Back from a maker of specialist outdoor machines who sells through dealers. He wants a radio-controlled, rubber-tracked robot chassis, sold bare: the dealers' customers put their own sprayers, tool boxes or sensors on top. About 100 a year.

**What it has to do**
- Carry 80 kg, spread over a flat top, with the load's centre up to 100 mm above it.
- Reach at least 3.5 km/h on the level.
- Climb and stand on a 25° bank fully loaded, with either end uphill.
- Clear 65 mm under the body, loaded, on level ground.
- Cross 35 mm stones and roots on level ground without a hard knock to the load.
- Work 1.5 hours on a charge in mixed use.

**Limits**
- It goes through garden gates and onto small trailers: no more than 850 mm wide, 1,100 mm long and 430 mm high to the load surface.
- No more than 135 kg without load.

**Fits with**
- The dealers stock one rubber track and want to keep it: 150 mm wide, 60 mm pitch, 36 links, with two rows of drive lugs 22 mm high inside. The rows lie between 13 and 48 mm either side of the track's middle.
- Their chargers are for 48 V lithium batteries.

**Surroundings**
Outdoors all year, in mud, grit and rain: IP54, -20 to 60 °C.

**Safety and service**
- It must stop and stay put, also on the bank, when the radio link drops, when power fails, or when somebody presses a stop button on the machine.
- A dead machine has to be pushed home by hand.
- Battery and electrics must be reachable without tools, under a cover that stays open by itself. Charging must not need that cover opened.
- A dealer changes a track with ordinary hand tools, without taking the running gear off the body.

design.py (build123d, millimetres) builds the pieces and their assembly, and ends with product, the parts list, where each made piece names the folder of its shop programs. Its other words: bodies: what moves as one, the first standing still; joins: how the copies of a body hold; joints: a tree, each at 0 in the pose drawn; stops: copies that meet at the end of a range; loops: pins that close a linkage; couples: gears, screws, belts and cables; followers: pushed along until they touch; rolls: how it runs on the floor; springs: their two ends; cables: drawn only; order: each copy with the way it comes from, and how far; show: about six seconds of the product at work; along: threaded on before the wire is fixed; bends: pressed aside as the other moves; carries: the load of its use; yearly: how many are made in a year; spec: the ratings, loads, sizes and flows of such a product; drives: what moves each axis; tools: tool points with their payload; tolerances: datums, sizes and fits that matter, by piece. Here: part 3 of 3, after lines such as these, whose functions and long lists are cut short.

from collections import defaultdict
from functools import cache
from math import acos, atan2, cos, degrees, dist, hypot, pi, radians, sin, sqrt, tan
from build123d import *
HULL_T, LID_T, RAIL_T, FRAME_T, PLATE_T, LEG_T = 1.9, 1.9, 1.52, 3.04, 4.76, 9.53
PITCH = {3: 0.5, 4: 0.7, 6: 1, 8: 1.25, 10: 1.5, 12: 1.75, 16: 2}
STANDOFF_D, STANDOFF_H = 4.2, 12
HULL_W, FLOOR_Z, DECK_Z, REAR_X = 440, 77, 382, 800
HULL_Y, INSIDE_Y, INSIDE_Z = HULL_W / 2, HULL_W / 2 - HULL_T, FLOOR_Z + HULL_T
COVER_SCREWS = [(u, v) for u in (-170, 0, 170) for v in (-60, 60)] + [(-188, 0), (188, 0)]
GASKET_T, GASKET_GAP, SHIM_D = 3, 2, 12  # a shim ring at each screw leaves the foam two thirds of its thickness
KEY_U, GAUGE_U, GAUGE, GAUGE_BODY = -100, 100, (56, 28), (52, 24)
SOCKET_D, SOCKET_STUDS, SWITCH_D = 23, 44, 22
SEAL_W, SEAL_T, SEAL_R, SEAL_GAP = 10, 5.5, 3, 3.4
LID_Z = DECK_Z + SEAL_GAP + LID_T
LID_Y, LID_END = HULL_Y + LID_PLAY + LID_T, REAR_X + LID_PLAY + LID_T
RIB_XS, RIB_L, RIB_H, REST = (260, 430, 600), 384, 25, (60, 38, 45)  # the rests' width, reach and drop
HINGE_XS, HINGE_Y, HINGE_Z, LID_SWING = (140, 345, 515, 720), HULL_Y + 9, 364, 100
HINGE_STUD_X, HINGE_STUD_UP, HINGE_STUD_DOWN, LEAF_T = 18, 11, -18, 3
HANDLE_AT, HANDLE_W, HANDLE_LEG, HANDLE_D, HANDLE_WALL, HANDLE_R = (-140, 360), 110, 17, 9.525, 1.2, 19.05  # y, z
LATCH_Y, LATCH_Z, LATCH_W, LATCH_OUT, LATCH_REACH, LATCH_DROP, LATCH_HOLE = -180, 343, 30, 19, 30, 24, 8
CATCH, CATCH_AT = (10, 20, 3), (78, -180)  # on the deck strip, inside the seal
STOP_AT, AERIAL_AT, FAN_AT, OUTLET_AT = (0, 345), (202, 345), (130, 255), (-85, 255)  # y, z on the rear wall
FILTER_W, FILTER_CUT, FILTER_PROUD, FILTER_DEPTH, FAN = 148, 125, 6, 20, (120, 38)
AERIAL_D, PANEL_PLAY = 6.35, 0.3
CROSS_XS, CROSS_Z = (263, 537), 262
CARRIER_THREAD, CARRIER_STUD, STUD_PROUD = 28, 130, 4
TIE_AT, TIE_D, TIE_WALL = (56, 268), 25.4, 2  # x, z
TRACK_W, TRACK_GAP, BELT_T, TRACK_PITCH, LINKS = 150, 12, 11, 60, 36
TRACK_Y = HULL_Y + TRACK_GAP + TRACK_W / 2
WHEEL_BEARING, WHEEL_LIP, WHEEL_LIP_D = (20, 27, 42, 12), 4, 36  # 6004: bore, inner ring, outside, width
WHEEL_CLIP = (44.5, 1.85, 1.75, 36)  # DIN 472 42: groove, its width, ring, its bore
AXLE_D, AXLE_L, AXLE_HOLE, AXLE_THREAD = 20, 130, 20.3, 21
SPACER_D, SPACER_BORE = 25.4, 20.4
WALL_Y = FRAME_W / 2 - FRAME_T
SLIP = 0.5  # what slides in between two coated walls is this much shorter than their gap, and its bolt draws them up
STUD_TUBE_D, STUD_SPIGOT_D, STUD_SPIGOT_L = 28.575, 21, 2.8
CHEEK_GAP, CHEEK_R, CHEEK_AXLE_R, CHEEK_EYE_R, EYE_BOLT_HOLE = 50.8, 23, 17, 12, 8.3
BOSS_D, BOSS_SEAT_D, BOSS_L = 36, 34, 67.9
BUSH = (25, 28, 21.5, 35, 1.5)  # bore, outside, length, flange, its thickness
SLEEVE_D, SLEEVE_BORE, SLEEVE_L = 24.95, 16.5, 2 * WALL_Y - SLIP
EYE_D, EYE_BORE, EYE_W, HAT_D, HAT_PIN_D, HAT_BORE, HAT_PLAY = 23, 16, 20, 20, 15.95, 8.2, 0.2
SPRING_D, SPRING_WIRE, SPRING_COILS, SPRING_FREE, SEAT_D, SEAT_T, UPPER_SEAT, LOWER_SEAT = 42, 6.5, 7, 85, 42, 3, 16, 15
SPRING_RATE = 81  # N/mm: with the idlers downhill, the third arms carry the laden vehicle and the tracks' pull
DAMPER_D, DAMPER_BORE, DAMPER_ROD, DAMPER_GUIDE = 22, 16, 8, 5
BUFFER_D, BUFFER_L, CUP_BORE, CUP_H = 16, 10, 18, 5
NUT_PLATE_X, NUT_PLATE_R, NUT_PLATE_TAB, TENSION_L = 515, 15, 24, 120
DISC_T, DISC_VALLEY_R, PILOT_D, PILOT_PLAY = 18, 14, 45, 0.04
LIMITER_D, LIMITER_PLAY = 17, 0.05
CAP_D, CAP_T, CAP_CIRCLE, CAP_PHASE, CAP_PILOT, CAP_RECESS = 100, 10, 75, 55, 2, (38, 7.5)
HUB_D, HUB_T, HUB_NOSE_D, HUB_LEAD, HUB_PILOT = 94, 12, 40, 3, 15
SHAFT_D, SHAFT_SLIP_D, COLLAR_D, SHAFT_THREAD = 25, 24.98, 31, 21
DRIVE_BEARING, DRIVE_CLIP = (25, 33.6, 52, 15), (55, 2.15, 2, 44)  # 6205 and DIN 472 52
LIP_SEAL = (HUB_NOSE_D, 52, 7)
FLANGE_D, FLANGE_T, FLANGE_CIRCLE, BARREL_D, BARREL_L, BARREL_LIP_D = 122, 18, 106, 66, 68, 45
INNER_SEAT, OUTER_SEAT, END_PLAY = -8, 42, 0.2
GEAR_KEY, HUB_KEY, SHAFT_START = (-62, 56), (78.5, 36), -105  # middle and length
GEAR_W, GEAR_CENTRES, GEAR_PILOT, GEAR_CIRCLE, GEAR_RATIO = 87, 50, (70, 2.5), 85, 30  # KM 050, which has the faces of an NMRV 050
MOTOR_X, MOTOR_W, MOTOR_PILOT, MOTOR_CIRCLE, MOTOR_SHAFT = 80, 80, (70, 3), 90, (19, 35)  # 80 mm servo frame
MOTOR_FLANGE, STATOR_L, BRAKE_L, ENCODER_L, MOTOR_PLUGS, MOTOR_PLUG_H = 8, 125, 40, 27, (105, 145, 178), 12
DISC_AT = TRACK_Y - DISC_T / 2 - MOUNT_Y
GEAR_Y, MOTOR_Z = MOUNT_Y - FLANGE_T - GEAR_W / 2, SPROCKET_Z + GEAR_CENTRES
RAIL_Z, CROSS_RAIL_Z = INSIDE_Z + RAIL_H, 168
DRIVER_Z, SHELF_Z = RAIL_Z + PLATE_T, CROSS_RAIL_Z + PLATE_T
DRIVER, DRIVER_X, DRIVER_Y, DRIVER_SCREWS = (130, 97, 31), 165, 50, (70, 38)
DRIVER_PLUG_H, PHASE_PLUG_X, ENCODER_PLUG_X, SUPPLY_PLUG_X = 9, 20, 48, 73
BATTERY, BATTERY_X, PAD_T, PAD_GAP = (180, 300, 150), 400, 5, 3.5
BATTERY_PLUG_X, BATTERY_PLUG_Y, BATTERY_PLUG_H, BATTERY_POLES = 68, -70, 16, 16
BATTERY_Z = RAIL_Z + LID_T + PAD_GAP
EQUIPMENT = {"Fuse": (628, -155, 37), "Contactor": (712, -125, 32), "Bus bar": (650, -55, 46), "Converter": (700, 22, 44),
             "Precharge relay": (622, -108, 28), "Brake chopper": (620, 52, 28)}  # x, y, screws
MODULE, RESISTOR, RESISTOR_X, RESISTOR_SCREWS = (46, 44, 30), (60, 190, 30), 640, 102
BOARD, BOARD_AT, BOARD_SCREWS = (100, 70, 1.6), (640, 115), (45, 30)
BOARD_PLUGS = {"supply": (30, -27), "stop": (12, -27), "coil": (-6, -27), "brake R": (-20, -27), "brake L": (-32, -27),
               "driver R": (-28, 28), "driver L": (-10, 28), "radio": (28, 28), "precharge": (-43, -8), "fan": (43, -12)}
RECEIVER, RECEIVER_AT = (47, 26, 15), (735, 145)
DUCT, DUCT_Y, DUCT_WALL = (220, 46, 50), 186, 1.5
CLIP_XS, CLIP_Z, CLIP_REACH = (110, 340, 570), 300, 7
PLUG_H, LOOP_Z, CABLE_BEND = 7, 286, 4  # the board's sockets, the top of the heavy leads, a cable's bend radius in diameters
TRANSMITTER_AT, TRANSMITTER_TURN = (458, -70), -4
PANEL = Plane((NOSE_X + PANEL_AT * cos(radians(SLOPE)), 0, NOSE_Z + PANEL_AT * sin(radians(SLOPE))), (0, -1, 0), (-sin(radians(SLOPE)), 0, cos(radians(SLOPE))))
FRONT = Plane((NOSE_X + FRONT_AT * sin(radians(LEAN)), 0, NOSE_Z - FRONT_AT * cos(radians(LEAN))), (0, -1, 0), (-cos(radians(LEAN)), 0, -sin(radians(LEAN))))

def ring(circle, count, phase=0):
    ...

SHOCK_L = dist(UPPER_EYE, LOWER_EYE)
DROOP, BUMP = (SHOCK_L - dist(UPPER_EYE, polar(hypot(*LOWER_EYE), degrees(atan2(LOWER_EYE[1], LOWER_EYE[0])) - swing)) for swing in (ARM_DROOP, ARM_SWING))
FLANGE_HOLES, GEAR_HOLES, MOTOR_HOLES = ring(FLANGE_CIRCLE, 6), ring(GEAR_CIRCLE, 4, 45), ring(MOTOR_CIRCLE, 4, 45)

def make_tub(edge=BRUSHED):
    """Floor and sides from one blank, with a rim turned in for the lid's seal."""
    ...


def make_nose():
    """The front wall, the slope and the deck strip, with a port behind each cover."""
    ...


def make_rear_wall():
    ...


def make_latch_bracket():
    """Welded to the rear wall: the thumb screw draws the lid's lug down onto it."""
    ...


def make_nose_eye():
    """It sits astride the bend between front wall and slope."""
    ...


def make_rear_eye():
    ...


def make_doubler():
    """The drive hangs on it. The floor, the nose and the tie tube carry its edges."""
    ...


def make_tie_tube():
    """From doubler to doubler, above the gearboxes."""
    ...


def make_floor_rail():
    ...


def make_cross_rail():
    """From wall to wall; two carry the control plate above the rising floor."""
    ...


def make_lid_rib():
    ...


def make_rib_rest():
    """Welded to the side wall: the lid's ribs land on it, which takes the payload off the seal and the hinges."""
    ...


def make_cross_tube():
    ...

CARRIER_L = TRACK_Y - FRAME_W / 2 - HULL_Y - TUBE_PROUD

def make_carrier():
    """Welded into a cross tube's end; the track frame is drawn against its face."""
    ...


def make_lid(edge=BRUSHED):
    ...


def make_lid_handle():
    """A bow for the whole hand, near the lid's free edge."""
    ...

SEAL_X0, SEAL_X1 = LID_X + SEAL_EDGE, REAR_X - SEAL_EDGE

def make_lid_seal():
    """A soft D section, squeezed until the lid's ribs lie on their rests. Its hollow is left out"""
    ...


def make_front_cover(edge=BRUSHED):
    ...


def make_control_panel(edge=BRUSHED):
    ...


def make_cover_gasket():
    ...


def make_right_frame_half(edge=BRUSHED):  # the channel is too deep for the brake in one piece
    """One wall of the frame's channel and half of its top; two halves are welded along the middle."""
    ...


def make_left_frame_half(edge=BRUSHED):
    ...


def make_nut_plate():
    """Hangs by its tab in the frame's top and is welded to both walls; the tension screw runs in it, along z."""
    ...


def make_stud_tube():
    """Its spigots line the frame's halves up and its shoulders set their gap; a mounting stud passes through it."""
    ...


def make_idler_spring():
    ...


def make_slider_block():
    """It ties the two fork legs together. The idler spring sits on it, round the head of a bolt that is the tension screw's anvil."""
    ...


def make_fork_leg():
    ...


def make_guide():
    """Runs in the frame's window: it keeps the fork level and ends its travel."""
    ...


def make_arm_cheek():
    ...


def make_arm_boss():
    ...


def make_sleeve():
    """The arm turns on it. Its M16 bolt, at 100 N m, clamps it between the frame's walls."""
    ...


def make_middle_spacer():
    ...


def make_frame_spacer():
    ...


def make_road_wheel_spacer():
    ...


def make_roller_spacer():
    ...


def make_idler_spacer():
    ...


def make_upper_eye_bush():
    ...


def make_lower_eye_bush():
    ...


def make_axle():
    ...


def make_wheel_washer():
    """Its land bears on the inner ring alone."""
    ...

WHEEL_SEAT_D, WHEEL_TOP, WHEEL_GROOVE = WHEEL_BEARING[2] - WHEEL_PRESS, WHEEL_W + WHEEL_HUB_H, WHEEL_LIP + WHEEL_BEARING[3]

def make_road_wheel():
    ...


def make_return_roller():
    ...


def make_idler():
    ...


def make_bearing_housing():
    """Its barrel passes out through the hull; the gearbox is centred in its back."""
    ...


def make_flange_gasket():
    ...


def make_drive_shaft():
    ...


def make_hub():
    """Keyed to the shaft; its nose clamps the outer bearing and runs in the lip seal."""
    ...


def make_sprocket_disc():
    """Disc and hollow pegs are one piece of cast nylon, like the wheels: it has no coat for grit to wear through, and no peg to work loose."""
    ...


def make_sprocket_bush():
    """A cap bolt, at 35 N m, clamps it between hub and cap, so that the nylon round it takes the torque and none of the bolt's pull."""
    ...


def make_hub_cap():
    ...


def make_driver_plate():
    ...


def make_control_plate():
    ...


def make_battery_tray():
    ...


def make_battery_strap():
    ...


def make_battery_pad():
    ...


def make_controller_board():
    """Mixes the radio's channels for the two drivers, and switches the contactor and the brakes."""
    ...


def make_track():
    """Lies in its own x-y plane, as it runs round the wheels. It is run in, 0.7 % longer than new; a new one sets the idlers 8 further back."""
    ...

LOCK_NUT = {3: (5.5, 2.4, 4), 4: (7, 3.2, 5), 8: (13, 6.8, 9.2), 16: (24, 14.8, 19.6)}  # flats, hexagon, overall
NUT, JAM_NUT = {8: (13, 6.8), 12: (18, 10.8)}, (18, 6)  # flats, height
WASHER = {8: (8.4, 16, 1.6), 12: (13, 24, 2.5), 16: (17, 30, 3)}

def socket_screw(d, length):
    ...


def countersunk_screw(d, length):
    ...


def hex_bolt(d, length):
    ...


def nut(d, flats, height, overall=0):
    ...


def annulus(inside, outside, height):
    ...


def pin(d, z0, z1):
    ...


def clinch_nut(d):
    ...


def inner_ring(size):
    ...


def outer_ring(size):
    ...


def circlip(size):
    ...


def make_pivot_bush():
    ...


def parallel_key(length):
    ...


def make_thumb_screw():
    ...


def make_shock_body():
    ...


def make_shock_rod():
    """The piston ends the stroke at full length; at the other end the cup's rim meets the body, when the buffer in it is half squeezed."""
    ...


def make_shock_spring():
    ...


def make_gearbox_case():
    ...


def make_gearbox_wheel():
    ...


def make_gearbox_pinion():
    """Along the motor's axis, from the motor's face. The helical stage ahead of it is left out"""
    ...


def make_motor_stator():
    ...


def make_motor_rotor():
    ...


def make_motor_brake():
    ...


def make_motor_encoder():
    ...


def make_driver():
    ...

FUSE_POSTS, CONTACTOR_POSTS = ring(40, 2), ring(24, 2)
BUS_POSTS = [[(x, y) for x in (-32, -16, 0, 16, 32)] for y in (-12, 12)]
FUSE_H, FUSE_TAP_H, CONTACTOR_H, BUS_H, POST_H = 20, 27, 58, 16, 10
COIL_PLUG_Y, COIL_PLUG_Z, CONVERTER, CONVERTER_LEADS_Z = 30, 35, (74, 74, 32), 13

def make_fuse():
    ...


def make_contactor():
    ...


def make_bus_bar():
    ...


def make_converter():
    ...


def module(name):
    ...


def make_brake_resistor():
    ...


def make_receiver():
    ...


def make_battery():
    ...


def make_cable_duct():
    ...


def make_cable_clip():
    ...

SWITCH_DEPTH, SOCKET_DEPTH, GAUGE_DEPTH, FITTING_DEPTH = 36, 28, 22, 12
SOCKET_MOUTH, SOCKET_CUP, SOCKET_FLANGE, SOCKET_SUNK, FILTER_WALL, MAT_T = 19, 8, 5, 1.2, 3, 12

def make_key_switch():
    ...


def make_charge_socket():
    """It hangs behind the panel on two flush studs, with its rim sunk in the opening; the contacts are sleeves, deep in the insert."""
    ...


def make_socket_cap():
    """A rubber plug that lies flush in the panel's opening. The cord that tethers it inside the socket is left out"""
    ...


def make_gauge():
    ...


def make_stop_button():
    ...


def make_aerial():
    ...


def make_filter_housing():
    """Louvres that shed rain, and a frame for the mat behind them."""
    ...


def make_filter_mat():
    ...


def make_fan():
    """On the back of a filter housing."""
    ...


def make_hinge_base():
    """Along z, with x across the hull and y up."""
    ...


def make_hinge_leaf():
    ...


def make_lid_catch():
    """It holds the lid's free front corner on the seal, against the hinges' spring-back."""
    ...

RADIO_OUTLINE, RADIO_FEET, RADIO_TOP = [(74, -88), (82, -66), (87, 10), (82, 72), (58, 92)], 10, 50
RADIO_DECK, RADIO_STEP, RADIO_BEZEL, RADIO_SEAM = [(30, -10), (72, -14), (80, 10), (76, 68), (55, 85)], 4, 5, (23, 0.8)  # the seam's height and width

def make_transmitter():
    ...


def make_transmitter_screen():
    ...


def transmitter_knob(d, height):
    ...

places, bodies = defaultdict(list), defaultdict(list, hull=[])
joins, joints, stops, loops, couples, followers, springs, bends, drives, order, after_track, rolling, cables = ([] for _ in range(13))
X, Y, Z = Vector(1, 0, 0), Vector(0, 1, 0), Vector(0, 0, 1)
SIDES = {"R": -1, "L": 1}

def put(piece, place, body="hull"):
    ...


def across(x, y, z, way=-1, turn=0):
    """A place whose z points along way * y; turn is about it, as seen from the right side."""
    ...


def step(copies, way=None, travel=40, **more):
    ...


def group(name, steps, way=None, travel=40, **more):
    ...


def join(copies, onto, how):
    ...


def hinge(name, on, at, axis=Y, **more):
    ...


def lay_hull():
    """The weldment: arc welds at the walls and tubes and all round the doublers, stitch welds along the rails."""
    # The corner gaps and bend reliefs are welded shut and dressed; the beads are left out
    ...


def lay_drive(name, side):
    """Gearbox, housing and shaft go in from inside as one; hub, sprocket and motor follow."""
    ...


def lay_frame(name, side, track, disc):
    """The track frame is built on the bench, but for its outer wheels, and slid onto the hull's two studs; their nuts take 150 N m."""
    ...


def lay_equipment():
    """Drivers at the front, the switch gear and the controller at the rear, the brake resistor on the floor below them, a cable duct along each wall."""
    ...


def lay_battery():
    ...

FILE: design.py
def lay_covers():
    """Each cover is drawn down onto its shim rings; the thread lock also seals its screws."""
    # Every fitting in the panel and the rear wall comes with a sealing washer of its own, which is left out
    face = PANEL.location * Pos(0, 0, GASKET_GAP + LID_T)
    panel = put("Control panel", PANEL.location * Pos(0, 0, GASKET_GAP))
    gauge, out = put("Gauge", face * Pos(GAUGE_U, 0)), PANEL.z_dir
    join(gauge, panel, "snap")
    studs = [put("Socket stud", face * Location((*at, 0), (180, 0, 0))) for at in ring(SOCKET_STUDS, 2)]
    nuts = [put("Socket nut", face * Location((*at, -LID_T - SOCKET_FLANGE), (180, 0, 0))) for at in ring(SOCKET_STUDS, 2)]
    join(studs, panel, "press")  # flush, before the panel is coated; their threads are masked
    fitted = [step(panel), step(studs, out), step([gauge, put("Key switch", face * Pos(KEY_U, 0))], out, 50),
              step([put("Switch nut", face * Location((KEY_U, 0, -LID_T), (180, 0, 0))), put("Charge socket", face * Pos(0, 0, -LID_T))], -out, 50),
              step(nuts, -out), step(put("Socket cap", face, "socket cap"), out)]
    joints.append({"name": "socket cap", "type": "slide", "on": "hull", "moves": "socket cap", "at": face.position, "axis": out, "range": [0, 20], "loose": True})
    covers = (group("control panel", fitted, out, 70), [step(put("Front cover", FRONT.location * Pos(0, 0, GASKET_GAP)), FRONT.z_dir)])
    for plane, cover in zip((PANEL, FRONT), covers):
        gasket = put("Cover gasket", plane.location)
        join(gasket, nose, "glue")
        screws = [put("Cover screw, thread lock", plane.location * Pos(u, v, GASKET_GAP + LID_T)) for u, v in COVER_SCREWS]
        shims = [put("Cover shim", plane.location * Pos(at)) for at in COVER_SCREWS]
        order.extend([step(gasket, plane.z_dir), step(shims, plane.z_dir), *cover, step(screws, plane.z_dir)])
    for piece, its_nut, at in (("Stop button", "Switch nut", STOP_AT), ("Aerial", "Aerial nut", AERIAL_AT)):
        order.append(step(put(piece, Location((REAR_X, *at), (0, 90, 0))), X, 50))
        order.append(step(put(its_nut, Location((REAR_X - HULL_T, *at), (0, -90, 0))), path=[-X * 50, -Y * 30, Z * 120]))
    inlet, outlet = (Plane((REAR_X, *at), Y, X).location for at in (FAN_AT, OUTLET_AT))
    # The fan blows forward over the battery to the motors, and the air comes back along the right side.
    for unit in ([put("Fan housing", inlet), put("Fan mat", inlet), put("Fan", inlet * Pos(0, 0, -FILTER_DEPTH))], [put("Outlet housing", outlet), put("Outlet mat", outlet)]):
        join(unit[0], rear, "snap")
        order.append(step(unit, X, 80))


def lay_lid():
    """Hinged on the left side and lifted by a handle. A thumb screw holds its right rear corner down, and a catch its right front one; the transmitter lies on it."""
    lid = put("Lid", Location(), "lid")
    ribs = [put("Lid rib", Location((x, 0, LID_Z - LID_T), (0, 0, 90)), "lid") for x in RIB_XS]
    join(ribs, lid, "weld")  # spot welds
    handle, latch_nut = put("Lid handle", Pos(LID_END, *HANDLE_AT), "lid"), put("Cover nut", Pos(REAR_X + LATCH_OUT, LATCH_Y, LATCH_Z + LID_T), "lid")
    join(handle, lid, "weld")
    join(latch_nut, lid, "press")
    seal = put("Lid seal", Pos((SEAL_X0 + SEAL_X1) / 2, 0, DECK_Z))
    join(seal, tub, "glue")
    at = Pos(*CATCH_AT, DECK_Z)
    order.extend([step(put("Lid catch", at), Z), step(put("Catch screw", at * Pos(0, 0, CATCH[2])), Z),
                  step(put("Catch nut", at * Location((0, 0, -HULL_T), (180, 0, 0))), path=[-Z * 15, X * 40, Z * 60])])
    studs = {body: [put("Hinge stud", across(x + way * HINGE_STUD_X, y, HINGE_Z + z, 1), body) for x in HINGE_XS for way in (-1, 1)]
             for body, y, z in (("hull", INSIDE_Y, HINGE_STUD_DOWN), ("lid", LID_Y - LID_T, HINGE_STUD_UP))}
    join(studs["hull"], tub, "press")
    join(studs["lid"], lid, "press")
    order.insert(1, step(studs["hull"], -Y))
    order.extend([step(seal, Z), *group("lid", [step(lid), step(latch_nut, Z), step(studs["lid"], -Y), step(ribs, -Z), step(handle, X)], Z, 60)])
    for x in HINGE_XS:
        at = Plane((x, HINGE_Y, HINGE_Z), Y, X).location
        pair = [put("Hinge base", at), put("Hinge leaf", at, "lid")]
        order.append(step(pair, Y))
    order.append(step([put("Hinge nut", across(x + way * HINGE_STUD_X, y + LEAF_T, HINGE_Z + z, 1), body) for x in HINGE_XS for way in (-1, 1)
                       for body, y, z in (("hull", HULL_Y, HINGE_STUD_DOWN), ("lid", LID_Y, HINGE_STUD_UP))], Y, 20))
    under = (REAR_X + LATCH_OUT, LATCH_Y, LATCH_Z - FRAME_T)
    order.append(step(put("Thumb screw", Location(under, (180, 0, 0)), "lid screw"), -Z))
    joints.append({"name": "lid screw", "type": "screw", "on": "lid", "moves": "lid screw", "at": under, "axis": -Z, "pitch": PITCH[6], "range": [0, 4320], "comes_out": True})
    hinge("lid", "hull", (HINGE_XS[0], HINGE_Y, HINGE_Z), -X, range=[0, LID_SWING], after={"lid screw": 4320}, holds_by=pair)
    stops.extend([{"joint": "lid", "at": 0, "between": [ribs[0], "Rib rest-1"]}, {"joint": "lid", "at": LID_SWING, "between": [lid, pair[0]]}])
    at = Location((*TRANSMITTER_AT, LID_Z), (0, 0, TRANSMITTER_TURN))
    body = "transmitter"
    radio = [put("Transmitter", at, body), put("Transmitter screen", at, body), put("Transmitter aerial", at * Pos(0, 70, RADIO_TOP + RADIO_STEP + 2), body),
             *[put("Transmitter knob", at * Pos(x, y, RADIO_TOP + RADIO_STEP), body) for x, y in ((-26, 62), (26, 62), (-12, 0), (12, 0))]]
    joints.append({"name": body, "type": "slide", "on": "lid", "moves": body, "at": at.position, "axis": Z, "range": [0, 100], "loose": True})
    order.append(step(radio, Z))


def cable(kind, *corners):
    """Straight runs from corner to corner, each corner rounded."""
    d, finish = kind
    points = [Vector(corner) for corner in corners]
    ways = [(b - a).normalized() for a, b in zip(points, points[1:])]
    through = [(points[0], ways[0])]
    for corner, before, after in zip(points[1:], ways, ways[1:]):
        reach = CABLE_BEND * d * tan(radians(before.get_angle(after)) / 2)
        through += [(corner - before * reach, before), (corner + after * reach, after)]
    cables.append({"d": d, "finish": finish, "through": [["hull", *point] for point in (*through, (points[-1], ways[-1]))]})


def terminal(unit, at, height):
    return Vector(*EQUIPMENT[unit][:2], SHELF_Z + height) + Vector(at)


def board_plug(name):
    return Vector(*BOARD_AT, CROSS_RAIL_Z + STANDOFF_H + BOARD[2] + PLUG_H) + Vector(BOARD_PLUGS[name])


def rise(point, z):
    """Straight up from a terminal."""
    return [point, Vector(point.X, point.Y, z)]


def behind_panel(u, v, depth):
    """From a terminal on the back of a panel fitting, square into the hull."""
    return [PANEL.from_local_coords((u, v, GASKET_GAP + LID_T - depth - more)) for more in (0, 15)]

def lay_cables():
    """Power runs forward in the right duct and signals in the left; the panel's wires are clipped to the walls."""
    main = {"+": (7, "red plastic"), "-": (7, "black plastic")}  # 10 mm2
    feed = {"+": (5.5, "red plastic"), "-": (5.5, "black plastic")}  # 6 mm2
    thin = {"+": (2.5, "red plastic"), "-": (2.5, "black plastic")}  # 1 mm2
    dump = {"+": (4, "red plastic"), "-": (4, "black plastic")}  # 2.5 mm2
    phases, encoder, pair, lead, charge = (9, "orange plastic"), (5.5, "green plastic"), (4.5, "grey plastic"), (3, "grey plastic"), (7, "black rubber")
    fuse = [terminal("Fuse", at, FUSE_H + POST_H) for at in FUSE_POSTS]
    contactor = [terminal("Contactor", at, CONTACTOR_H + POST_H) for at in CONTACTOR_POSTS]
    bus = {pole: [terminal("Bus bar", at, BUS_H + POST_H) for at in posts] for pole, posts in zip("+-", BUS_POSTS)}
    plug_z, duct_z, driver_end = BATTERY_Z + BATTERY[2] + BATTERY_PLUG_H / 2, INSIDE_Z + DUCT_WALL + 3.5, DRIVER_X + SUPPLY_PLUG_X
    duct_front, duct_rear = BATTERY_X - DUCT[0] / 2, BATTERY_X + DUCT[0] / 2

    def duct(start, height, y):
        return [*rise(start, height), (duct_rear + 35, y, height), (duct_rear - 10, y, duct_z), (duct_front + 50, y, duct_z)]

    def wall(side, up=0):
        return [(x, side * (INSIDE_Y - CLIP_REACH), CLIP_Z + up) for x in (CLIP_XS[0] - 35, CLIP_XS[-1] + 35)]

    for pole, way, post in (("+", -1, fuse[1]), ("-", 1, bus["-"][0])):
        x, y = BATTERY_X + BATTERY_PLUG_X, BATTERY_PLUG_Y + way * BATTERY_POLES / 2
        cable(main[pole], (x, y, plug_z), (x + 18, y, plug_z), (x + 48, y, LOOP_Z), *rise(post, LOOP_Z)[::-1])
    cable(main["+"], *rise(fuse[0], LOOP_Z), *rise(contactor[1], LOOP_Z)[::-1])
    cable(main["+"], *rise(contactor[0], LOOP_Z), *rise(bus["+"][4], LOOP_Z)[::-1])
    for k, (name, side) in enumerate(SIDES.items()):  # each driver's supply and data, and its motor's phases, encoder and brake
        y, z, top = side * DRIVER_Y, DRIVER_Z + 13 + 9 * k, DRIVER_Z + DRIVER[2] + DRIVER_PLUG_H
        for n, (pole, post) in enumerate((("+", bus["+"][k]), ("-", bus["-"][k + 1]))):
            lane, x, at = 15 - DUCT_Y - 20 * k - 10 * n, driver_end + 32 - 8 * n, y - 10 - 10 * n
            cable(feed[pole], *duct(post, SHELF_Z + 51 + 14 * k + 7 * n, lane), (x, lane, z), (x, at, z), (driver_end, at, z))
        lane, x, z = DUCT_Y - 16 + 8 * k, driver_end + 39 - 15 * k, DRIVER_Z + 13
        cable(pair, *duct(board_plug(f"driver {name}"), SHELF_Z + 41 + 8 * k, lane), (x, lane, z), (x, y + 18, z), (driver_end, y + 18, z))
        power, brake, sense = (Vector(MOTOR_X + along, side * (GEAR_Y - MOTOR_W / 2 - MOTOR_PLUG_H), MOTOR_Z) for along in MOTOR_PLUGS)
        cable(phases, *rise(Vector(DRIVER_X + PHASE_PLUG_X, y, top), MOTOR_Z), power)
        cable(encoder, *rise(Vector(DRIVER_X + ENCODER_PLUG_X, y, top), top + 28), sense - Y * side * 33, sense)
        lane, x, z = DUCT_Y + 10 - 8 * k, driver_end + 39, DRIVER_Z + 39 - 8 * k
        cable(pair, *duct(board_plug(f"brake {name}"), SHELF_Z + 65 - 8 * k, lane), (x, lane, z), (x, side * 30, z), (brake.X, side * 30, MOTOR_Z), brake)

    supply, back = (terminal("Converter", (x, -CONVERTER[1] / 2), CONVERTER_LEADS_Z) for x in (20, 6))
    output, coil = terminal("Converter", (12, CONVERTER[1] / 2), CONVERTER_LEADS_Z), terminal("Contactor", (0, COIL_PLUG_Y), COIL_PLUG_Z)
    cable(thin["+"], *rise(terminal("Fuse", (0, 0), FUSE_TAP_H), 266), *wall(-1, -1.5)[::-1], (CLIP_XS[0] - 35, 60, CLIP_Z), *behind_panel(KEY_U + 6, 3, SWITCH_DEPTH)[::-1])
    cable(thin["+"], *behind_panel(KEY_U - 6, 3, SWITCH_DEPTH), *wall(1), *rise(supply - Y * 18, CLIP_Z)[::-1], supply)
    cable(thin["-"], back, *rise(back - Y * 18, SHELF_Z + 51), *rise(bus["-"][4], SHELF_Z + 51)[::-1])
    cable(thin["+"], *behind_panel(KEY_U, -7, SWITCH_DEPTH), *behind_panel(GAUGE_U - 6, -7, GAUGE_DEPTH)[::-1])
    cable(thin["-"], *behind_panel(GAUGE_U + 6, -7, GAUGE_DEPTH), *wall(-1, 1.5), *rise(bus["-"][3], CLIP_Z)[::-1])
    cable(pair, output, *rise(output + Y * 26, SHELF_Z + 56), *rise(board_plug("supply"), SHELF_Z + 56)[::-1])
    cable(pair, (REAR_X - SWITCH_DEPTH, *STOP_AT), (REAR_X - 2 * SWITCH_DEPTH, *STOP_AT), *rise(board_plug("stop"), SHELF_Z + 85)[::-1])
    cable(pair, *rise(board_plug("coil"), SHELF_Z + 100), *rise(coil + Y * 30, SHELF_Z + 100)[::-1], coil)
    radio, aerial = (Vector(*RECEIVER_AT, SHELF_Z + RECEIVER[2] / 2) + X * way * RECEIVER[0] / 2 for way in (-1, 1))
    cable(lead, radio, *rise(radio - X * 14, SHELF_Z + 41), *rise(board_plug("radio"), SHELF_Z + 41)[::-1])
    corner = Vector(aerial.X + 14, AERIAL_AT[0], aerial.Z)
    cable((2, "black plastic"), aerial, aerial + X * 14, *rise(corner, AERIAL_AT[1]), (REAR_X - FITTING_DEPTH, *AERIAL_AT))
    fan = Vector(REAR_X - FILTER_DEPTH - FAN[1], *FAN_AT) + (Z - Y) * (FAN[0] / 2 - 8)
    cable(lead, *rise(board_plug("fan"), fan.Z), fan - X * 20, fan)

    relay, chopper = (terminal(name, (-MODULE[0] / 2, 0), MODULE[2] / 2) for name in ("Precharge relay", "Brake chopper"))
    cable(lead, relay, relay - X * 39, (relay.X - 39, board_plug("precharge").Y, SHELF_Z + 42), *rise(board_plug("precharge"), SHELF_Z + 42)[::-1])
    cable(thin["+"], contactor[1] - Vector(3, 0, POST_H / 2), *rise(terminal("Precharge relay", (12, -12), MODULE[2]), contactor[1].Z - POST_H / 2)[::-1])
    cable(thin["+"], *rise(terminal("Precharge relay", (12, 12), MODULE[2]), SHELF_Z + 47), *rise(bus["+"][2], SHELF_Z + 47)[::-1])
    cable(dump["+"], *rise(bus["+"][3], SHELF_Z + 50), *rise(terminal("Brake chopper", (12, -12), MODULE[2]), SHELF_Z + 50)[::-1])
    post, end = bus["-"][2] + Vector(0, 3, -POST_H / 2), terminal("Brake chopper", (-8, -MODULE[1] / 2), BUS_H + POST_H / 2)
    cable(dump["-"], post, post + Y * 20, end - Y * 25, end)
    resistor = Vector(RESISTOR_X - RESISTOR[0] / 2, chopper.Y, INSIDE_Z + RESISTOR[2] / 2)
    cable(charge, chopper, *rise(chopper - X * 62, resistor.Z), resistor)
    cable(charge, *behind_panel(0, 0, SOCKET_DEPTH + LID_T), (TIE_AT[0], 0, TIE_AT[1] + 22), (CROSS_XS[0] + 20, 0, CROSS_Z + 21), (CROSS_XS[0] + 45, 0, plug_z),
          (BATTERY_X - BATTERY_PLUG_X, 0, plug_z))


tub, nose, rear = lay_hull()
sprockets = {name: lay_drive(name, side) for name, side in SIDES.items()}
for name, side in SIDES.items():
    track = put("Track", across(0, side * TRACK_Y, 0))
    lay_frame(name, side, track, sprockets[name][0])
    order.extend([step(track, in_place="wound"), *after_track])  # endless: slid on from the side, with the idler run back
    after_track.clear()
lay_equipment()
for _, motor_steps in sprockets.values():
    order.extend(motor_steps)
lay_covers()
lay_battery()
lay_lid()
lay_cables()


def copies(name, piece):
    return [place * piece for place in places[name]]


if __name__ == "__main__":
    assembly = Compound(children=[
        *copies("Tub", make_tub()),  # Tub
        *copies("Nose", make_nose()),  # Nose
        *copies("Rear wall", make_rear_wall()),  # Rear wall
        *copies("Floor rail", make_floor_rail()),  # Floor rail
        *copies("Cross rail", make_cross_rail()),  # Cross rail
        *copies("Lid", make_lid()),  # Lid
        *copies("Lid rib", make_lid_rib()),  # Lid rib
        *copies("Front cover", make_front_cover()),  # Front cover
        *copies("Control panel", make_control_panel()),  # Control panel
        *copies("Doubler", make_doubler()),  # Doubler
        *copies("Rib rest", make_rib_rest()),  # Rib rest
        *copies("Latch bracket", make_latch_bracket()),  # Latch bracket
        *copies("Nose eye", make_nose_eye()),  # Nose eye
        *copies("Rear eye", make_rear_eye()),  # Rear eye
        *copies("Lid handle", make_lid_handle()),  # Lid handle
        *copies("Tie tube", make_tie_tube()),  # Tie tube
        *copies("Cross tube", make_cross_tube()),  # Cross tube
        *copies("Carrier", make_carrier()),  # Carrier
        *copies("Right frame half", make_right_frame_half()),  # Right frame half
        *copies("Left frame half", make_left_frame_half()),  # Left frame half
        *copies("Nut plate", make_nut_plate()),  # Nut plate
        *copies("Stud tube", make_stud_tube()),  # Stud tube
        *copies("Idler spring", make_idler_spring()),  # Idler spring
        *copies("Arm cheek", make_arm_cheek()),  # Arm cheek
        *copies("Arm boss", make_arm_boss()),  # Arm boss
        *copies("Guide", make_guide()),  # Guide
        *copies("Slider block", make_slider_block()),  # Slider block
        *copies("Fork leg", make_fork_leg()),  # Fork leg
        *copies("Battery tray", make_battery_tray()),  # Battery tray
        *copies("Battery strap", make_battery_strap()),  # Battery strap
        *copies("Middle spacer", make_middle_spacer()),  # Middle spacer
        *copies("Frame spacer", make_frame_spacer()),  # Frame spacer
        *copies("Road wheel spacer", make_road_wheel_spacer()),  # Road wheel spacer
        *copies("Roller spacer", make_roller_spacer()),  # Roller spacer
        *copies("Idler spacer", make_idler_spacer()),  # Idler spacer
        *copies("Wheel washer", make_wheel_washer()),  # Wheel washer
        *copies("Upper eye bush", make_upper_eye_bush()),  # Upper eye bush
        *copies("Lower eye bush", make_lower_eye_bush()),  # Lower eye bush
        *copies("Sleeve", make_sleeve()),  # Sleeve
        *copies("Axle", make_axle()),  # Axle
        *copies("Drive shaft", make_drive_shaft()),  # Drive shaft
        *copies("Hub", make_hub()),  # Hub
        *copies("Road wheel", make_road_wheel()),  # Road wheel
        *copies("Return roller", make_return_roller()),  # Return roller
        *copies("Idler", make_idler()),  # Idler
        *copies("Sprocket disc", make_sprocket_disc()),  # Sprocket disc
        *copies("Sprocket bush", make_sprocket_bush()),  # Sprocket bush
        *copies("Hub cap", make_hub_cap()),  # Hub cap
        *copies("Bearing housing", make_bearing_housing()),  # Bearing housing
        *copies("Driver plate", make_driver_plate()),  # Driver plate
        *copies("Control plate", make_control_plate()),  # Control plate
        *copies("Lid seal", make_lid_seal()),  # Lid seal
        *copies("Battery pad", make_battery_pad()),  # Battery pad
        *copies("Cover gasket", make_cover_gasket()),  # Cover gasket
        *copies("Flange gasket", make_flange_gasket()),  # Flange gasket
        *copies("Controller board", make_controller_board()),  # Controller board
        *copies("Track", make_track()),  # Track
        *copies("Shock body", make_shock_body()),  # Shock body
        *copies("Shock rod", make_shock_rod()),  # Shock rod
        *copies("Shock spring", make_shock_spring()),  # Shock spring
        *copies("Shock buffer", annulus(DAMPER_ROD, BUFFER_D, BUFFER_L)),  # Shock buffer
        *copies("Pivot bush", make_pivot_bush()),  # Pivot bush
        *copies("Wheel bearing inner ring", inner_ring(WHEEL_BEARING)),  # Wheel bearing inner ring
        *copies("Wheel bearing outer ring", outer_ring(WHEEL_BEARING)),  # Wheel bearing outer ring
        *copies("Wheel circlip", circlip(WHEEL_CLIP)),  # Wheel circlip
        *copies("Drive bearing inner ring", inner_ring(DRIVE_BEARING)),  # Drive bearing inner ring
        *copies("Drive bearing outer ring", outer_ring(DRIVE_BEARING)),  # Drive bearing outer ring
        *copies("Drive circlip", circlip(DRIVE_CLIP)),  # Drive circlip
        *copies("Lip seal", annulus(*LIP_SEAL)),  # Lip seal
        *copies("Gearbox key", parallel_key(GEAR_KEY[1])),  # Gearbox key
        *copies("Hub key", parallel_key(HUB_KEY[1])),  # Hub key
        *copies("Gearbox case", make_gearbox_case()),  # Gearbox case
        *copies("Gearbox wheel", make_gearbox_wheel()),  # Gearbox wheel
        *copies("Gearbox pinion", make_gearbox_pinion()),  # Gearbox pinion
        *copies("Motor stator", make_motor_stator()),  # Motor stator
        *copies("Motor rotor", make_motor_rotor()),  # Motor rotor
        *copies("Motor brake", make_motor_brake()),  # Motor brake
        *copies("Motor encoder", make_motor_encoder()),  # Motor encoder
        *copies("Driver", make_driver()),  # Driver
        *copies("Fuse", make_fuse()),  # Fuse
        *copies("Contactor", make_contactor()),  # Contactor
        *copies("Bus bar", make_bus_bar()),  # Bus bar
        *copies("Converter", make_converter()),  # Converter
        *copies("Precharge relay", module("Precharge relay")),  # Precharge relay
        *copies("Brake chopper", module("Brake chopper")),  # Brake chopper
        *copies("Brake resistor", make_brake_resistor()),  # Brake resistor
        *copies("Receiver", make_receiver()),  # Receiver
        *copies("Battery", make_battery()),  # Battery
        *copies("Cable duct", make_cable_duct()),  # Cable duct
        *copies("Cable clip", make_cable_clip()),  # Cable clip
        *copies("Key switch", make_key_switch()),  # Key switch
        *copies("Charge socket", make_charge_socket()),  # Charge socket
        *copies("Socket cap", make_socket_cap()),  # Socket cap
        *copies("Gauge", make_gauge()),  # Gauge
        *copies("Stop button", make_stop_button()),  # Stop button
        *copies("Aerial", make_aerial()),  # Aerial
        *copies("Fan housing", make_filter_housing()),  # Fan housing
        *copies("Fan mat", make_filter_mat()),  # Fan mat
        *copies("Outlet housing", make_filter_housing()),  # Outlet housing
        *copies("Outlet mat", make_filter_mat()),  # Outlet mat
        *copies("Fan", make_fan()),  # Fan
        *copies("Hinge base", make_hinge_base()),  # Hinge base
        *copies("Hinge leaf", make_hinge_leaf()),  # Hinge leaf
        *copies("Thumb screw", make_thumb_screw()),  # Thumb screw
        *copies("Lid catch", make_lid_catch()),  # Lid catch
        *copies("Transmitter", make_transmitter()),  # Transmitter
        *copies("Transmitter screen", make_transmitter_screen()),  # Transmitter screen
        *copies("Transmitter aerial", transmitter_knob(16, 16)),  # Transmitter aerial
        *copies("Transmitter knob", transmitter_knob(9, 7)),  # Transmitter knob
        *copies("Switch nut", nut(SWITCH_D, 26, 4)),  # Switch nut
        *copies("Aerial nut", nut(AERIAL_D, 8, 2)),  # Aerial nut
        *copies("Rail nut", clinch_nut(5)),  # Rail nut
        *copies("Cover nut", clinch_nut(6)),  # Cover nut
        *copies("Cover shim", annulus(6.1, SHIM_D, GASKET_GAP)),  # Cover shim
        *copies("Hinge stud", pin(4, 0, 12)),  # Hinge stud
        *copies("Hinge nut", nut(4, *LOCK_NUT[4])),  # Hinge nut
        *copies("Resistor stud", pin(4, 0, 12)),  # Resistor stud
        *copies("Resistor nut", nut(4, *LOCK_NUT[4])),  # Resistor nut
        *copies("Socket stud", pin(3, 0, 12)),  # Socket stud
        *copies("Socket nut", nut(3, *LOCK_NUT[3])),  # Socket nut
        *copies("Catch screw", countersunk_screw(3, 10)),  # Catch screw
        *copies("Catch nut", nut(3, *LOCK_NUT[3])),  # Catch nut
        *copies("Standoff", annulus(3, STANDOFF_D, STANDOFF_H)),  # Standoff
        *copies("Gearbox screw, thread lock", socket_screw(8, 16)),  # Gearbox screw, thread lock
        *copies("Flange screw, thread lock", socket_screw(8, 25)),  # Flange screw, thread lock
        *copies("Flange washer", annulus(*WASHER[8])),  # Flange washer
        *copies("Hub washer", annulus(11, 34, 3)),  # Hub washer
        *copies("Axle bolt, thread lock", hex_bolt(10, 20)),  # Axle bolt, thread lock
        *copies("Cap bolt, thread lock", hex_bolt(10, 40)),  # Cap bolt, thread lock
        *copies("Motor screw, thread lock", socket_screw(6, 18)),  # Motor screw, thread lock
        *copies("Lower shock bolt", socket_screw(8, 75)),  # Lower shock bolt
        *copies("Upper shock bolt", socket_screw(8, 85)),  # Upper shock bolt
        *copies("Upper shock nut, thread lock", nut(8, *NUT[8])),  # Upper shock nut, thread lock
        *copies("Shock nut", nut(8, *LOCK_NUT[8])),  # Shock nut
        *copies("Pivot bolt", hex_bolt(16, 110)),  # Pivot bolt
        *copies("Frame stud, thread lock", pin(16, -CARRIER_STUD, 0)),  # Frame stud, thread lock
        *copies("Frame washer", annulus(*WASHER[16])),  # Frame washer
        *copies("Frame nut", nut(16, *LOCK_NUT[16])),  # Frame nut
        *copies("Tension screw", hex_bolt(12, TENSION_L)),  # Tension screw
        *copies("Jam nut", nut(12, *JAM_NUT)),  # Jam nut
        *copies("Seat nut, thread lock", nut(12, *NUT[12])),  # Seat nut, thread lock
        *copies("Seat washer", annulus(*WASHER[12])),  # Seat washer
        *copies("Anvil bolt, thread lock", hex_bolt(8, 12)),  # Anvil bolt, thread lock
        *copies("Guide screw, thread lock", socket_screw(6, 25)),  # Guide screw, thread lock
        *copies("Rail screw, thread lock", socket_screw(5, 10)),  # Rail screw, thread lock
        *copies("Equipment screw, thread lock", socket_screw(4, 8)),  # Equipment screw, thread lock
        *copies("Board screw", socket_screw(3, 6)),  # Board screw
        *copies("Cover screw, thread lock", socket_screw(6, 12)),  # Cover screw, thread lock
    ])

# ================================================================ product
SHEET, STEEL, STRONG_STEEL = "steel DC01", "mild steel S235", "structural steel S355"
FREE_CUTTING, SHAFT_STEEL = "free-cutting steel 11SMnPb30", "steel C45"
ALUMINIUM, NYLON = "aluminium 6061-T6", "PA6"
RED, BLACK, ZINC, RUBBER = "#d5303f paint", "black paint", "zinc steel", "black rubber"
DARK_PLASTIC, BLACK_ANODISED, BLACKENED, ZINC_FLAKE = "#2b2d2f plastic", "#26282a anodised", "blackened steel", "#303236 zinc flake"
MOTOR = "brushless servo motor 48 V 750 W 3000 rpm 2.4 N m, 80 mm frame, with spring brake 24 V 3.2 N m, its latching hand release with a switch that opens while it is latched, and 2500 line encoder"
GEARBOX = "KM 050 helical-hypoid gearbox 30:1, 130 N m, 92 % efficient, with 80 mm servo flange"
SHOCK = f"coil-over shock absorber with bump buffer, {SHOCK_L - DROOP:.0f} between eyes, {BUMP - DROOP:.0f} stroke, spring {SPRING_RATE} N/mm, free length {SPRING_FREE}"
RADIO = "2.4 GHz hand transmitter, 7 channels, with its own cells"
TORQUE_HINGE = "torque hinge 4 N m"
FILTER_FAN = "filter fan 24 V 7 W, 55 m3/h, IP54, for a 125 x 125 cut-out"
EXIT_FILTER = "louvred exit filter, IP54, for a 125 x 125 cut-out"
CHARGE_SOCKET = "flanged charging socket, 3 shrouded female contacts, 60 V 15 A, sealed, with rubber cap"
WHEEL_BEARING_NAME = "ball bearing 6004-2RS, 20 x 42 x 12, sealed and greased for life"


def made(names, material, finish, **more):
    return {name: {"folder": name.lower().replace(" ", "_"), "material": material, "finish": finish, **more} for name in names}


def bought(what, finish=None, material=None, grams=None, **more):
    return {"bought": what, **{word: value for word, value in (("finish", finish), ("material", material), ("grams", grams)) if value}, **more}


def thread(male, d, pitch, start, end):
    return {"male": male, "d": d, "pitch": pitch, "from": start, "to": end}


GEARBOX_THREADS = [thread(False, 8, PITCH[8], (x, y, way * GEAR_W / 2), (x, y, way * (GEAR_W / 2 - 12))) for x, y in GEAR_HOLES for way in (-1, 1)]
GEARBOX_THREADS += [thread(False, 6, PITCH[6], (MOTOR_X, GEAR_CENTRES + y, z), (MOTOR_X - 12, GEAR_CENTRES + y, z)) for y, z in MOTOR_HOLES]
SWITCH_THREAD = [thread(True, SWITCH_D, 1, (0, 0, 0), (0, 0, -SWITCH_DEPTH))]

pieces = {
    **made(["Tub", "Nose", "Rear wall", "Floor rail", "Cross rail", "Lid", "Lid rib", "Front cover", "Control panel"], SHEET, RED),
    **made(["Doubler", "Rib rest", "Latch bracket", "Nose eye", "Rear eye", "Lid handle", "Tie tube", "Cross tube"], STEEL, RED),
    **made(["Right frame half", "Left frame half", "Stud tube", "Arm boss", "Guide"], STEEL, RED),
    **made(["Arm cheek"], STRONG_STEEL, RED),
    **made(["Idler spring"], "spring steel", ZINC_FLAKE),
    **made(["Carrier"], STEEL, RED, threads=[thread(False, 16, PITCH[16], (0, 0, CARRIER_L), (0, 0, CARRIER_L - CARRIER_THREAD))]),
    **made(["Nut plate"], STEEL, RED, threads=[thread(False, 12, PITCH[12], (0, 0, 0), (0, 0, LEG_T))]),
    **made(["Slider block", "Fork leg"], ALUMINIUM, BLACK_ANODISED),
    **made(["Battery tray", "Battery strap"], "aluminium 5052-H32", "aluminium"),
    **made(["Middle spacer", "Frame spacer", "Road wheel spacer", "Roller spacer", "Idler spacer"], STEEL, ZINC),
    **made(["Wheel washer", "Upper eye bush", "Lower eye bush", "Sprocket bush"], FREE_CUTTING, ZINC),
    **made(["Sleeve", "Axle", "Hub"], SHAFT_STEEL, ZINC),
    **made(["Drive shaft"], SHAFT_STEEL, "steel"),
    **made(["Road wheel", "Return roller", "Idler", "Sprocket disc"], NYLON, DARK_PLASTIC),
    **made(["Hub cap", "Bearing housing", "Driver plate", "Control plate"], ALUMINIUM, "aluminium"),
    **made(["Cover gasket", "Battery pad"], "foam", RUBBER),  # closed-cell EPDM sponge
    **made(["Flange gasket"], "card", "card"),  # oil-proof gasket paper
    **made(["Controller board"], "FR4", "green plastic"),
    "Track": bought(f"rubber track belt {TRACK_W} x {TRACK_PITCH} x {LINKS}, corded, with two rows of drive lugs", "#46464b rubber", "rubber", 6500),
    "Lid seal": bought(f"self-adhesive EPDM sponge seal, hollow D {SEAL_W} x {SEAL_T}, closing force 30 N/m", RUBBER, "foam"),
    "Shock body": bought(SHOCK, BLACKENED, "steel", 120),
    "Shock rod": bought(SHOCK, "chrome", "steel", 80),
    "Shock spring": bought(SHOCK, BLACK, "spring steel", 200),  # chrome-silicon wire, shot-peened and preset
    "Shock buffer": bought(SHOCK, RUBBER, "foam", 1),  # microcellular polyurethane
    "Pivot bush": bought("flanged wrapped bronze bush, PTFE-lined, 25 x 28 x 21.5", "bronze", "phosphor bronze"),
    "Wheel bearing inner ring": bought(WHEEL_BEARING_NAME, "steel", "bearing steel 100Cr6", 20),
    "Wheel bearing outer ring": bought(WHEEL_BEARING_NAME, BLACKENED, "bearing steel 100Cr6", 48),
    "Wheel circlip": bought("circlip DIN 472 42 x 1.75", BLACKENED, "spring steel", flexible=True),
    "Drive bearing inner ring": bought("BEARING 6205"),
    "Drive bearing outer ring": bought("BEARING 6205"),
    "Drive circlip": bought("circlip DIN 472 52 x 2", BLACKENED, "spring steel", flexible=True),
    "Lip seal": bought("shaft seal DIN 3760 40 x 52 x 7", RUBBER, "rubber NBR"),
    "Gearbox key": bought(f"parallel key DIN 6885 A 8 x 7 x {GEAR_KEY[1]}", "steel", SHAFT_STEEL),
    "Hub key": bought(f"parallel key DIN 6885 A 8 x 7 x {HUB_KEY[1]}", "steel", SHAFT_STEEL),
    "Gearbox case": bought(GEARBOX, "#2f5f9e paint", "aluminium A380", 2450, threads=GEARBOX_THREADS),
    "Gearbox wheel": bought(GEARBOX, "steel", "steel", 1200),
    "Gearbox pinion": bought(GEARBOX, "steel", "steel", 450),
    "Motor stator": bought(MOTOR, BLACK, "aluminium", 1800),
    "Motor rotor": bought(MOTOR, "steel", "steel", 850),
    "Motor brake": bought(MOTOR, "aluminium", "steel", 650),
    "Motor encoder": bought(MOTOR, "black plastic", "PA6-GF30", 120),
    "Driver": bought("brushless servo driver 24-60 V, 30 A, 60 A peak, RS-485", BLACK, "aluminium", 450),
    "Fuse": bought("fuse holder with MIDI fuse 58 V 60 A and a 5 A tap", "black plastic", "PA6-GF30", 60),
    "Contactor": bought("DC contactor 100 A, coil 24 V 6 W", "black plastic", "PA6-GF30", 300),
    "Precharge relay": bought("precharge relay 60 V DC with 100 ohm 30 W resistor, coil 24 V 1 W", "black plastic", "PA6-GF30", 80),
    "Brake chopper": bought("brake chopper for a 48 V bus, 15 A, switching at 57 V", "aluminium", "aluminium", 90),
    "Brake resistor": bought("aluminium-housed brake resistor 4.7 ohm 250 W, 700 W for a minute", "aluminium", "aluminium", 550),
    "Bus bar": bought("two-pole bus bar terminal block 100 A, five M6 posts a pole", "black plastic", "PA6-GF30", 150),
    "Converter": bought("DC-DC converter 48 V to 24 V 5 A", "aluminium", "aluminium", 280),
    "Receiver": bought("2.4 GHz radio receiver 5 V with S.BUS and fail-safe", "black plastic", "ABS", 15),
    "Battery": bought("lithium battery 48 V 30 Ah with BMS protection (50 A, 100 A peak), thermistor and fused charging port", "#2456a6 plastic", "ABS", 8500),
    "Cable duct": bought("slotted cable duct on foam tape", "grey plastic", "PVC"),
    "Cable clip": bought("cable clip, self-adhesive", "black plastic", "PA6"),
    "Key switch": bought("key switch 22 mm, 60 V 5 A", "#55585c paint", "zinc", 50, threads=SWITCH_THREAD),
    "Charge socket": bought(CHARGE_SOCKET, "black plastic", "PA6-GF30", 20),
    "Socket cap": bought(CHARGE_SOCKET, RUBBER, "rubber EPDM", 3),
    "Gauge": bought("battery gauge 48 V, snap-in", "#3a3c42 plastic", "ABS", 20),
    "Stop button": bought("emergency stop button 22 mm, latching, normally closed, 24 V 5 A", "red plastic", "PA6-GF30", 45, threads=SWITCH_THREAD),
    "Aerial": bought("2.4 GHz stub antenna on an SMA bulkhead jack", "black plastic", "ABS", 12, threads=[thread(True, AERIAL_D, 0.7, (0, 0, 0), (0, 0, -FITTING_DEPTH))]),
    "Fan housing": bought(FILTER_FAN, "black plastic", "ABS", 110),
    "Fan mat": bought(FILTER_FAN, "grey felt", "felt", 5),
    "Fan": bought(FILTER_FAN, "black plastic", "PBT-GF30", 260),
    "Outlet housing": bought(EXIT_FILTER, "black plastic", "ABS", 110),
    "Outlet mat": bought(EXIT_FILTER, "grey felt", "felt", 5),
    "Switch nut": bought("panel nut M22 x 1", ZINC, "steel", threads=[thread(False, SWITCH_D, 1, (0, 0, 0), (0, 0, 4))]),
    "Aerial nut": bought("SMA jack nut 1/4-36", ZINC, "steel", threads=[thread(False, AERIAL_D, 0.7, (0, 0, 0), (0, 0, 2))]),
    "Hinge base": bought(TORQUE_HINGE, BLACK, "zinc", 70),
    "Hinge leaf": bought(TORQUE_HINGE, BLACK, "zinc", 40),
    "Thumb screw": bought("knurled thumb screw DIN 464 M6 x 10, with a locking patch", ZINC, "steel", threads=[thread(True, 6, PITCH[6], (0, 0, 0), (0, 0, -10))]),
    "Lid catch": bought("magnetic catch: countersunk NdFeB N42H magnet 20 x 10 x 3, nickel plated, 45 N on the lid", "nickel", "magnet NdFeB", 4),
    "Transmitter": bought(RADIO, "#cfd0d6 plastic", "ABS", 620),
    "Transmitter screen": bought(RADIO, "#85878c plastic", "acrylic", 10),
    "Transmitter aerial": bought(RADIO, "black plastic", "ABS", 4),
    "Transmitter knob": bought(RADIO, "black plastic", "ABS", 1),
    "Rail nut": bought("CLINCH M5"),
    "Cover nut": bought("CLINCH M6"),
    "Cover shim": bought(f"shim ring DIN 988 6 x {SHIM_D} x {GASKET_GAP}", ZINC, "steel"),
    "Hinge stud": bought("STUD M4x12"),
    "Hinge nut": bought("ISO10511 M4"),
    "Resistor stud": bought("STUD M4x12"),
    "Resistor nut": bought("ISO10511 M4"),
    "Socket stud": bought("STUD M3x12", RED),
    "Socket nut": bought("ISO10511 M3"),
    "Catch screw": bought("ISO10642 M3x10", ZINC),
    "Catch nut": bought("ISO10511 M3"),
    "Standoff": bought(f"STANDOFF M3x{STANDOFF_H}"),
    "Gearbox screw, thread lock": bought("ISO4762 M8x16"),
    "Flange screw, thread lock": bought("ISO4762 M8x25", ZINC),
    "Flange washer": bought("ISO7089 M8"),
    "Hub washer": bought("washer DIN 440 M10", ZINC, "steel"),
    "Axle bolt, thread lock": bought("ISO4017 M10x20", ZINC_FLAKE),
    "Cap bolt, thread lock": bought("ISO4017 M10x40", ZINC_FLAKE),
    "Motor screw, thread lock": bought("ISO4762 M6x18"),
    "Lower shock bolt": bought("ISO4762 M8x75", ZINC_FLAKE),
    "Upper shock bolt": bought("ISO4762 M8x85", ZINC_FLAKE),
    "Upper shock nut, thread lock": bought("ISO4032 M8", ZINC_FLAKE),
    "Shock nut": bought("ISO7040 M8"),
    "Pivot bolt": bought("ISO4017 M16x110"),
    "Frame stud, thread lock": bought(f"ROD M16x{CARRIER_STUD}"),
    "Frame washer": bought("ISO7089 M16"),
    "Frame nut": bought("ISO7040 M16"),
    "Tension screw": bought(f"ISO4017 M12x{TENSION_L}", ZINC_FLAKE),
    "Jam nut": bought("ISO4035 M12", ZINC_FLAKE),
    "Seat nut, thread lock": bought("ISO4032 M12", ZINC_FLAKE),
    "Seat washer": bought("ISO7089 M12", ZINC_FLAKE),
    "Anvil bolt, thread lock": bought("ISO4017 M8x12", ZINC_FLAKE),
    "Guide screw, thread lock": bought("ISO4762 M6x25", ZINC),
    "Rail screw, thread lock": bought("ISO4762 M5x10"),
    "Equipment screw, thread lock": bought("ISO4762 M4x8"),
    "Board screw": bought("ISO4762 M3x6"),
    "Cover screw, thread lock": bought("ISO4762 M6x12", ZINC),
}


def fits(*features):
    return {"general": "ISO 2768-mK", "features": [{"at": at, "size": size, "ra": ra} for at, size, ra in features]}


K5 = [0, 0.011]  # k5 on 25 begins 0.002 above the size
G6 = [0, 0.013]  # g6 on 25, from its lower limit
SEATS = [z + DRIVE_BEARING[3] / 2 for z in (INNER_SEAT, OUTER_SEAT)]
PILOT_R = (PILOT_D - PILOT_PLAY) / 2

tolerances = {
    "Drive shaft": fits(*[((-SHAFT_D / 2, 0, z), K5, 0.8) for z in SEATS], *[((-SHAFT_SLIP_D / 2, 0, z), G6, 0.8) for z, _ in (GEAR_KEY, HUB_KEY)]),
    "Bearing housing": fits(((DRIVE_BEARING[2] / 2, 0, SEATS[0]), "H7", 1.6), (((GEAR_PILOT[0] + PILOT_PLAY) / 2, 0, GEAR_PILOT[1] - FLANGE_T - 1), "H7", 1.6)),
    "Hub": fits(((-SHAFT_D / 2, 0, DISC_AT), "H7", 1.6), ((HUB_NOSE_D / 2, 0, BARREL_L - LIP_SEAL[2] / 2), "h9", 0.8), ((PILOT_R, 0, DISC_AT + HUB_PILOT / 2), "h8", 1.6)),
    "Hub cap": fits(((PILOT_R, 0, -CAP_PILOT / 2), "h9", 3.2)),
    "Sprocket disc": fits(((PILOT_D / 2, 0, DISC_T / 2), "H10", 3.2)),
    "Sprocket bush": fits((((LIMITER_D - LIMITER_PLAY) / 2, 0, DISC_T / 2), "h9", 3.2)),
    "Axle": fits(((AXLE_D / 2, 0, 0), "h7", 1.6)),
    **{name: fits(((WHEEL_SEAT_D / 2, 0, WHEEL_LIP + WHEEL_BEARING[3] / 2), [-0.06, 0.02], 3.2)) for name in ("Road wheel", "Return roller", "Idler")},
    "Arm boss": fits(((BUSH[1] / 2, 0, 0), "H7", 1.6)),
    "Sleeve": fits(((SLEEVE_D / 2, 0, SLEEVE_L / 2), "h7", 0.8)),
    **{name: fits(((HAT_PIN_D / 2, 0, EYE_W / 4), "h8", 0.8)) for name in ("Upper eye bush", "Lower eye bush")},
}
for name, at in (("Sleeve", (SLEEVE_D / 2 - 2, 0, SLEEVE_L)), ("Frame spacer", (SPACER_D / 2 - 1, 0, 2 * WALL_Y - SLIP)),
                 ("Middle spacer", (SPACER_D / 2 - 1, 0, CHEEK_GAP - SLIP)), ("Upper eye bush", (HAT_D / 2 - 2, 0, WALL_Y - SLIP / 2)),
                 ("Lower eye bush", (HAT_D / 2 - 2, 0, (CHEEK_GAP - SLIP) / 2)), ("Stud tube", (STUD_TUBE_D / 2 - 2, 0, WALL_Y)),
                 ("Arm boss", (BOSS_SEAT_D / 2 - 1.5, 0, BOSS_L / 2))):  # the lengths that set the slip and the arms' end play
    tolerances.setdefault(name, fits())["features"].append({"at": at, "place": 0.05})

product = {
    "name": "Rubber tracked robot chassis",
    "yearly": 100,
    "pieces": pieces,
    "bodies": dict(bodies),
    "joins": joins,
    "joints": joints,
    "stops": stops,
    "loops": loops,
    "couples": couples,
    "followers": followers,
    "springs": springs,
    "bends": bends,
    "drives": drives,
    "tools": [{"on": "Lid-1", "at": (BATTERY_X, 0, LID_Z), "payload_kg": 80}],
    "carries": [{"on": ["Lid-1"], "newtons": 800}],
    "rolls": {"along": X, "wheels": rolling},  # it rolls on its tracks, which the sprockets drive
    "order": order,
    "tolerances": tolerances,
    # Rails
    #   48 V, 38 A and 76 A for seconds: battery > 60 A fuse > contactor > bus bar, in 10 mm2; on to each driver in 6 mm2.
    #   48 V precharge, 0.5 A: the contactor's inlet > precharge relay and its resistor > bus bar, in 1 mm2.
    #   57 V braking, 12 A: bus bar > brake chopper > brake resistor, in 2.5 mm2. It takes what a full or cold battery refuses.
    #   48 V keyed, 5 A: the fuse's tap > key switch > gauge and converter, in 1 mm2, returning to the bus bar.
    #   48 V charging, 10 A: panel socket > the battery's charging plug, in 2 x 1.5 mm2.
    #   24 V, 1.6 A of the converter's 5 A: converter > board J1. Behind the stop button it feeds contactor, precharge relay and brakes.
    #   5 V, 0.1 A of 0.5 A: the board's regulator > controller, RS-485 transceiver and receiver.
    # Loads and inputs
    #   Motor R, L: its driver (30 A, 60 A peak; the motor takes 19 A, 33 A at peak torque), orange 3 x 2.5 mm2 cable.
    #   Encoder R, L: its driver's encoder input, green screened cable.
    #   Driver R, L: board J6, J7, RS-485 pair. They stop their motors when the frames cease.
    #   Brake R, L (24 V, 0.5 A each to release): board Q2, Q3 through J4, J5, grey four-core lead; two cores serve the switch on the hand release.
    #   Contactor coil (24 V, 0.25 A): board Q1 through J3, grey pair; it closes two seconds after the precharge relay.
    #   Precharge relay's coil (24 V, 0.04 A): board J10, grey lead. With the key off or the stop pressed the bus is dead.
    #   Fan (24 V, 0.3 A): board J11, grey lead; it runs while the key is on.
    #   Stop button: board J2, grey pair. It opens the 24 V of both coils and the brakes: the drives lose power and the brakes close.
    #   Hand releases' switches: in series with the stop button, so that a latched release keeps the same 24 V open.
    #   Receiver: board J8, S.BUS lead, raised to 5 V by Q4; a coaxial lead joins it to the aerial outside the steel hull.
    "cables": cables,
    "show": [{"move": {"roll": 700}, "seconds": 1.6},
             *[{"move": {"roll": 700 + 200 * k, **{f"arm {name}{n}": 24 * (n == 4 - k) for name in SIDES for n in (1, 2, 3)}}, "seconds": 0.5} for k in (1, 2, 3, 4)],
             {"move": {"roll": 1700}, "seconds": 0.6},
             {"move": {"roll": 800}, "seconds": 1.8}],
    "spec": {"grams": 110000, "volts": 48, "watts": 1500, "ip": 54, "run_hours": 1.5, "use": "vehicle, outdoor", "celsius": [-20, 60]},
}
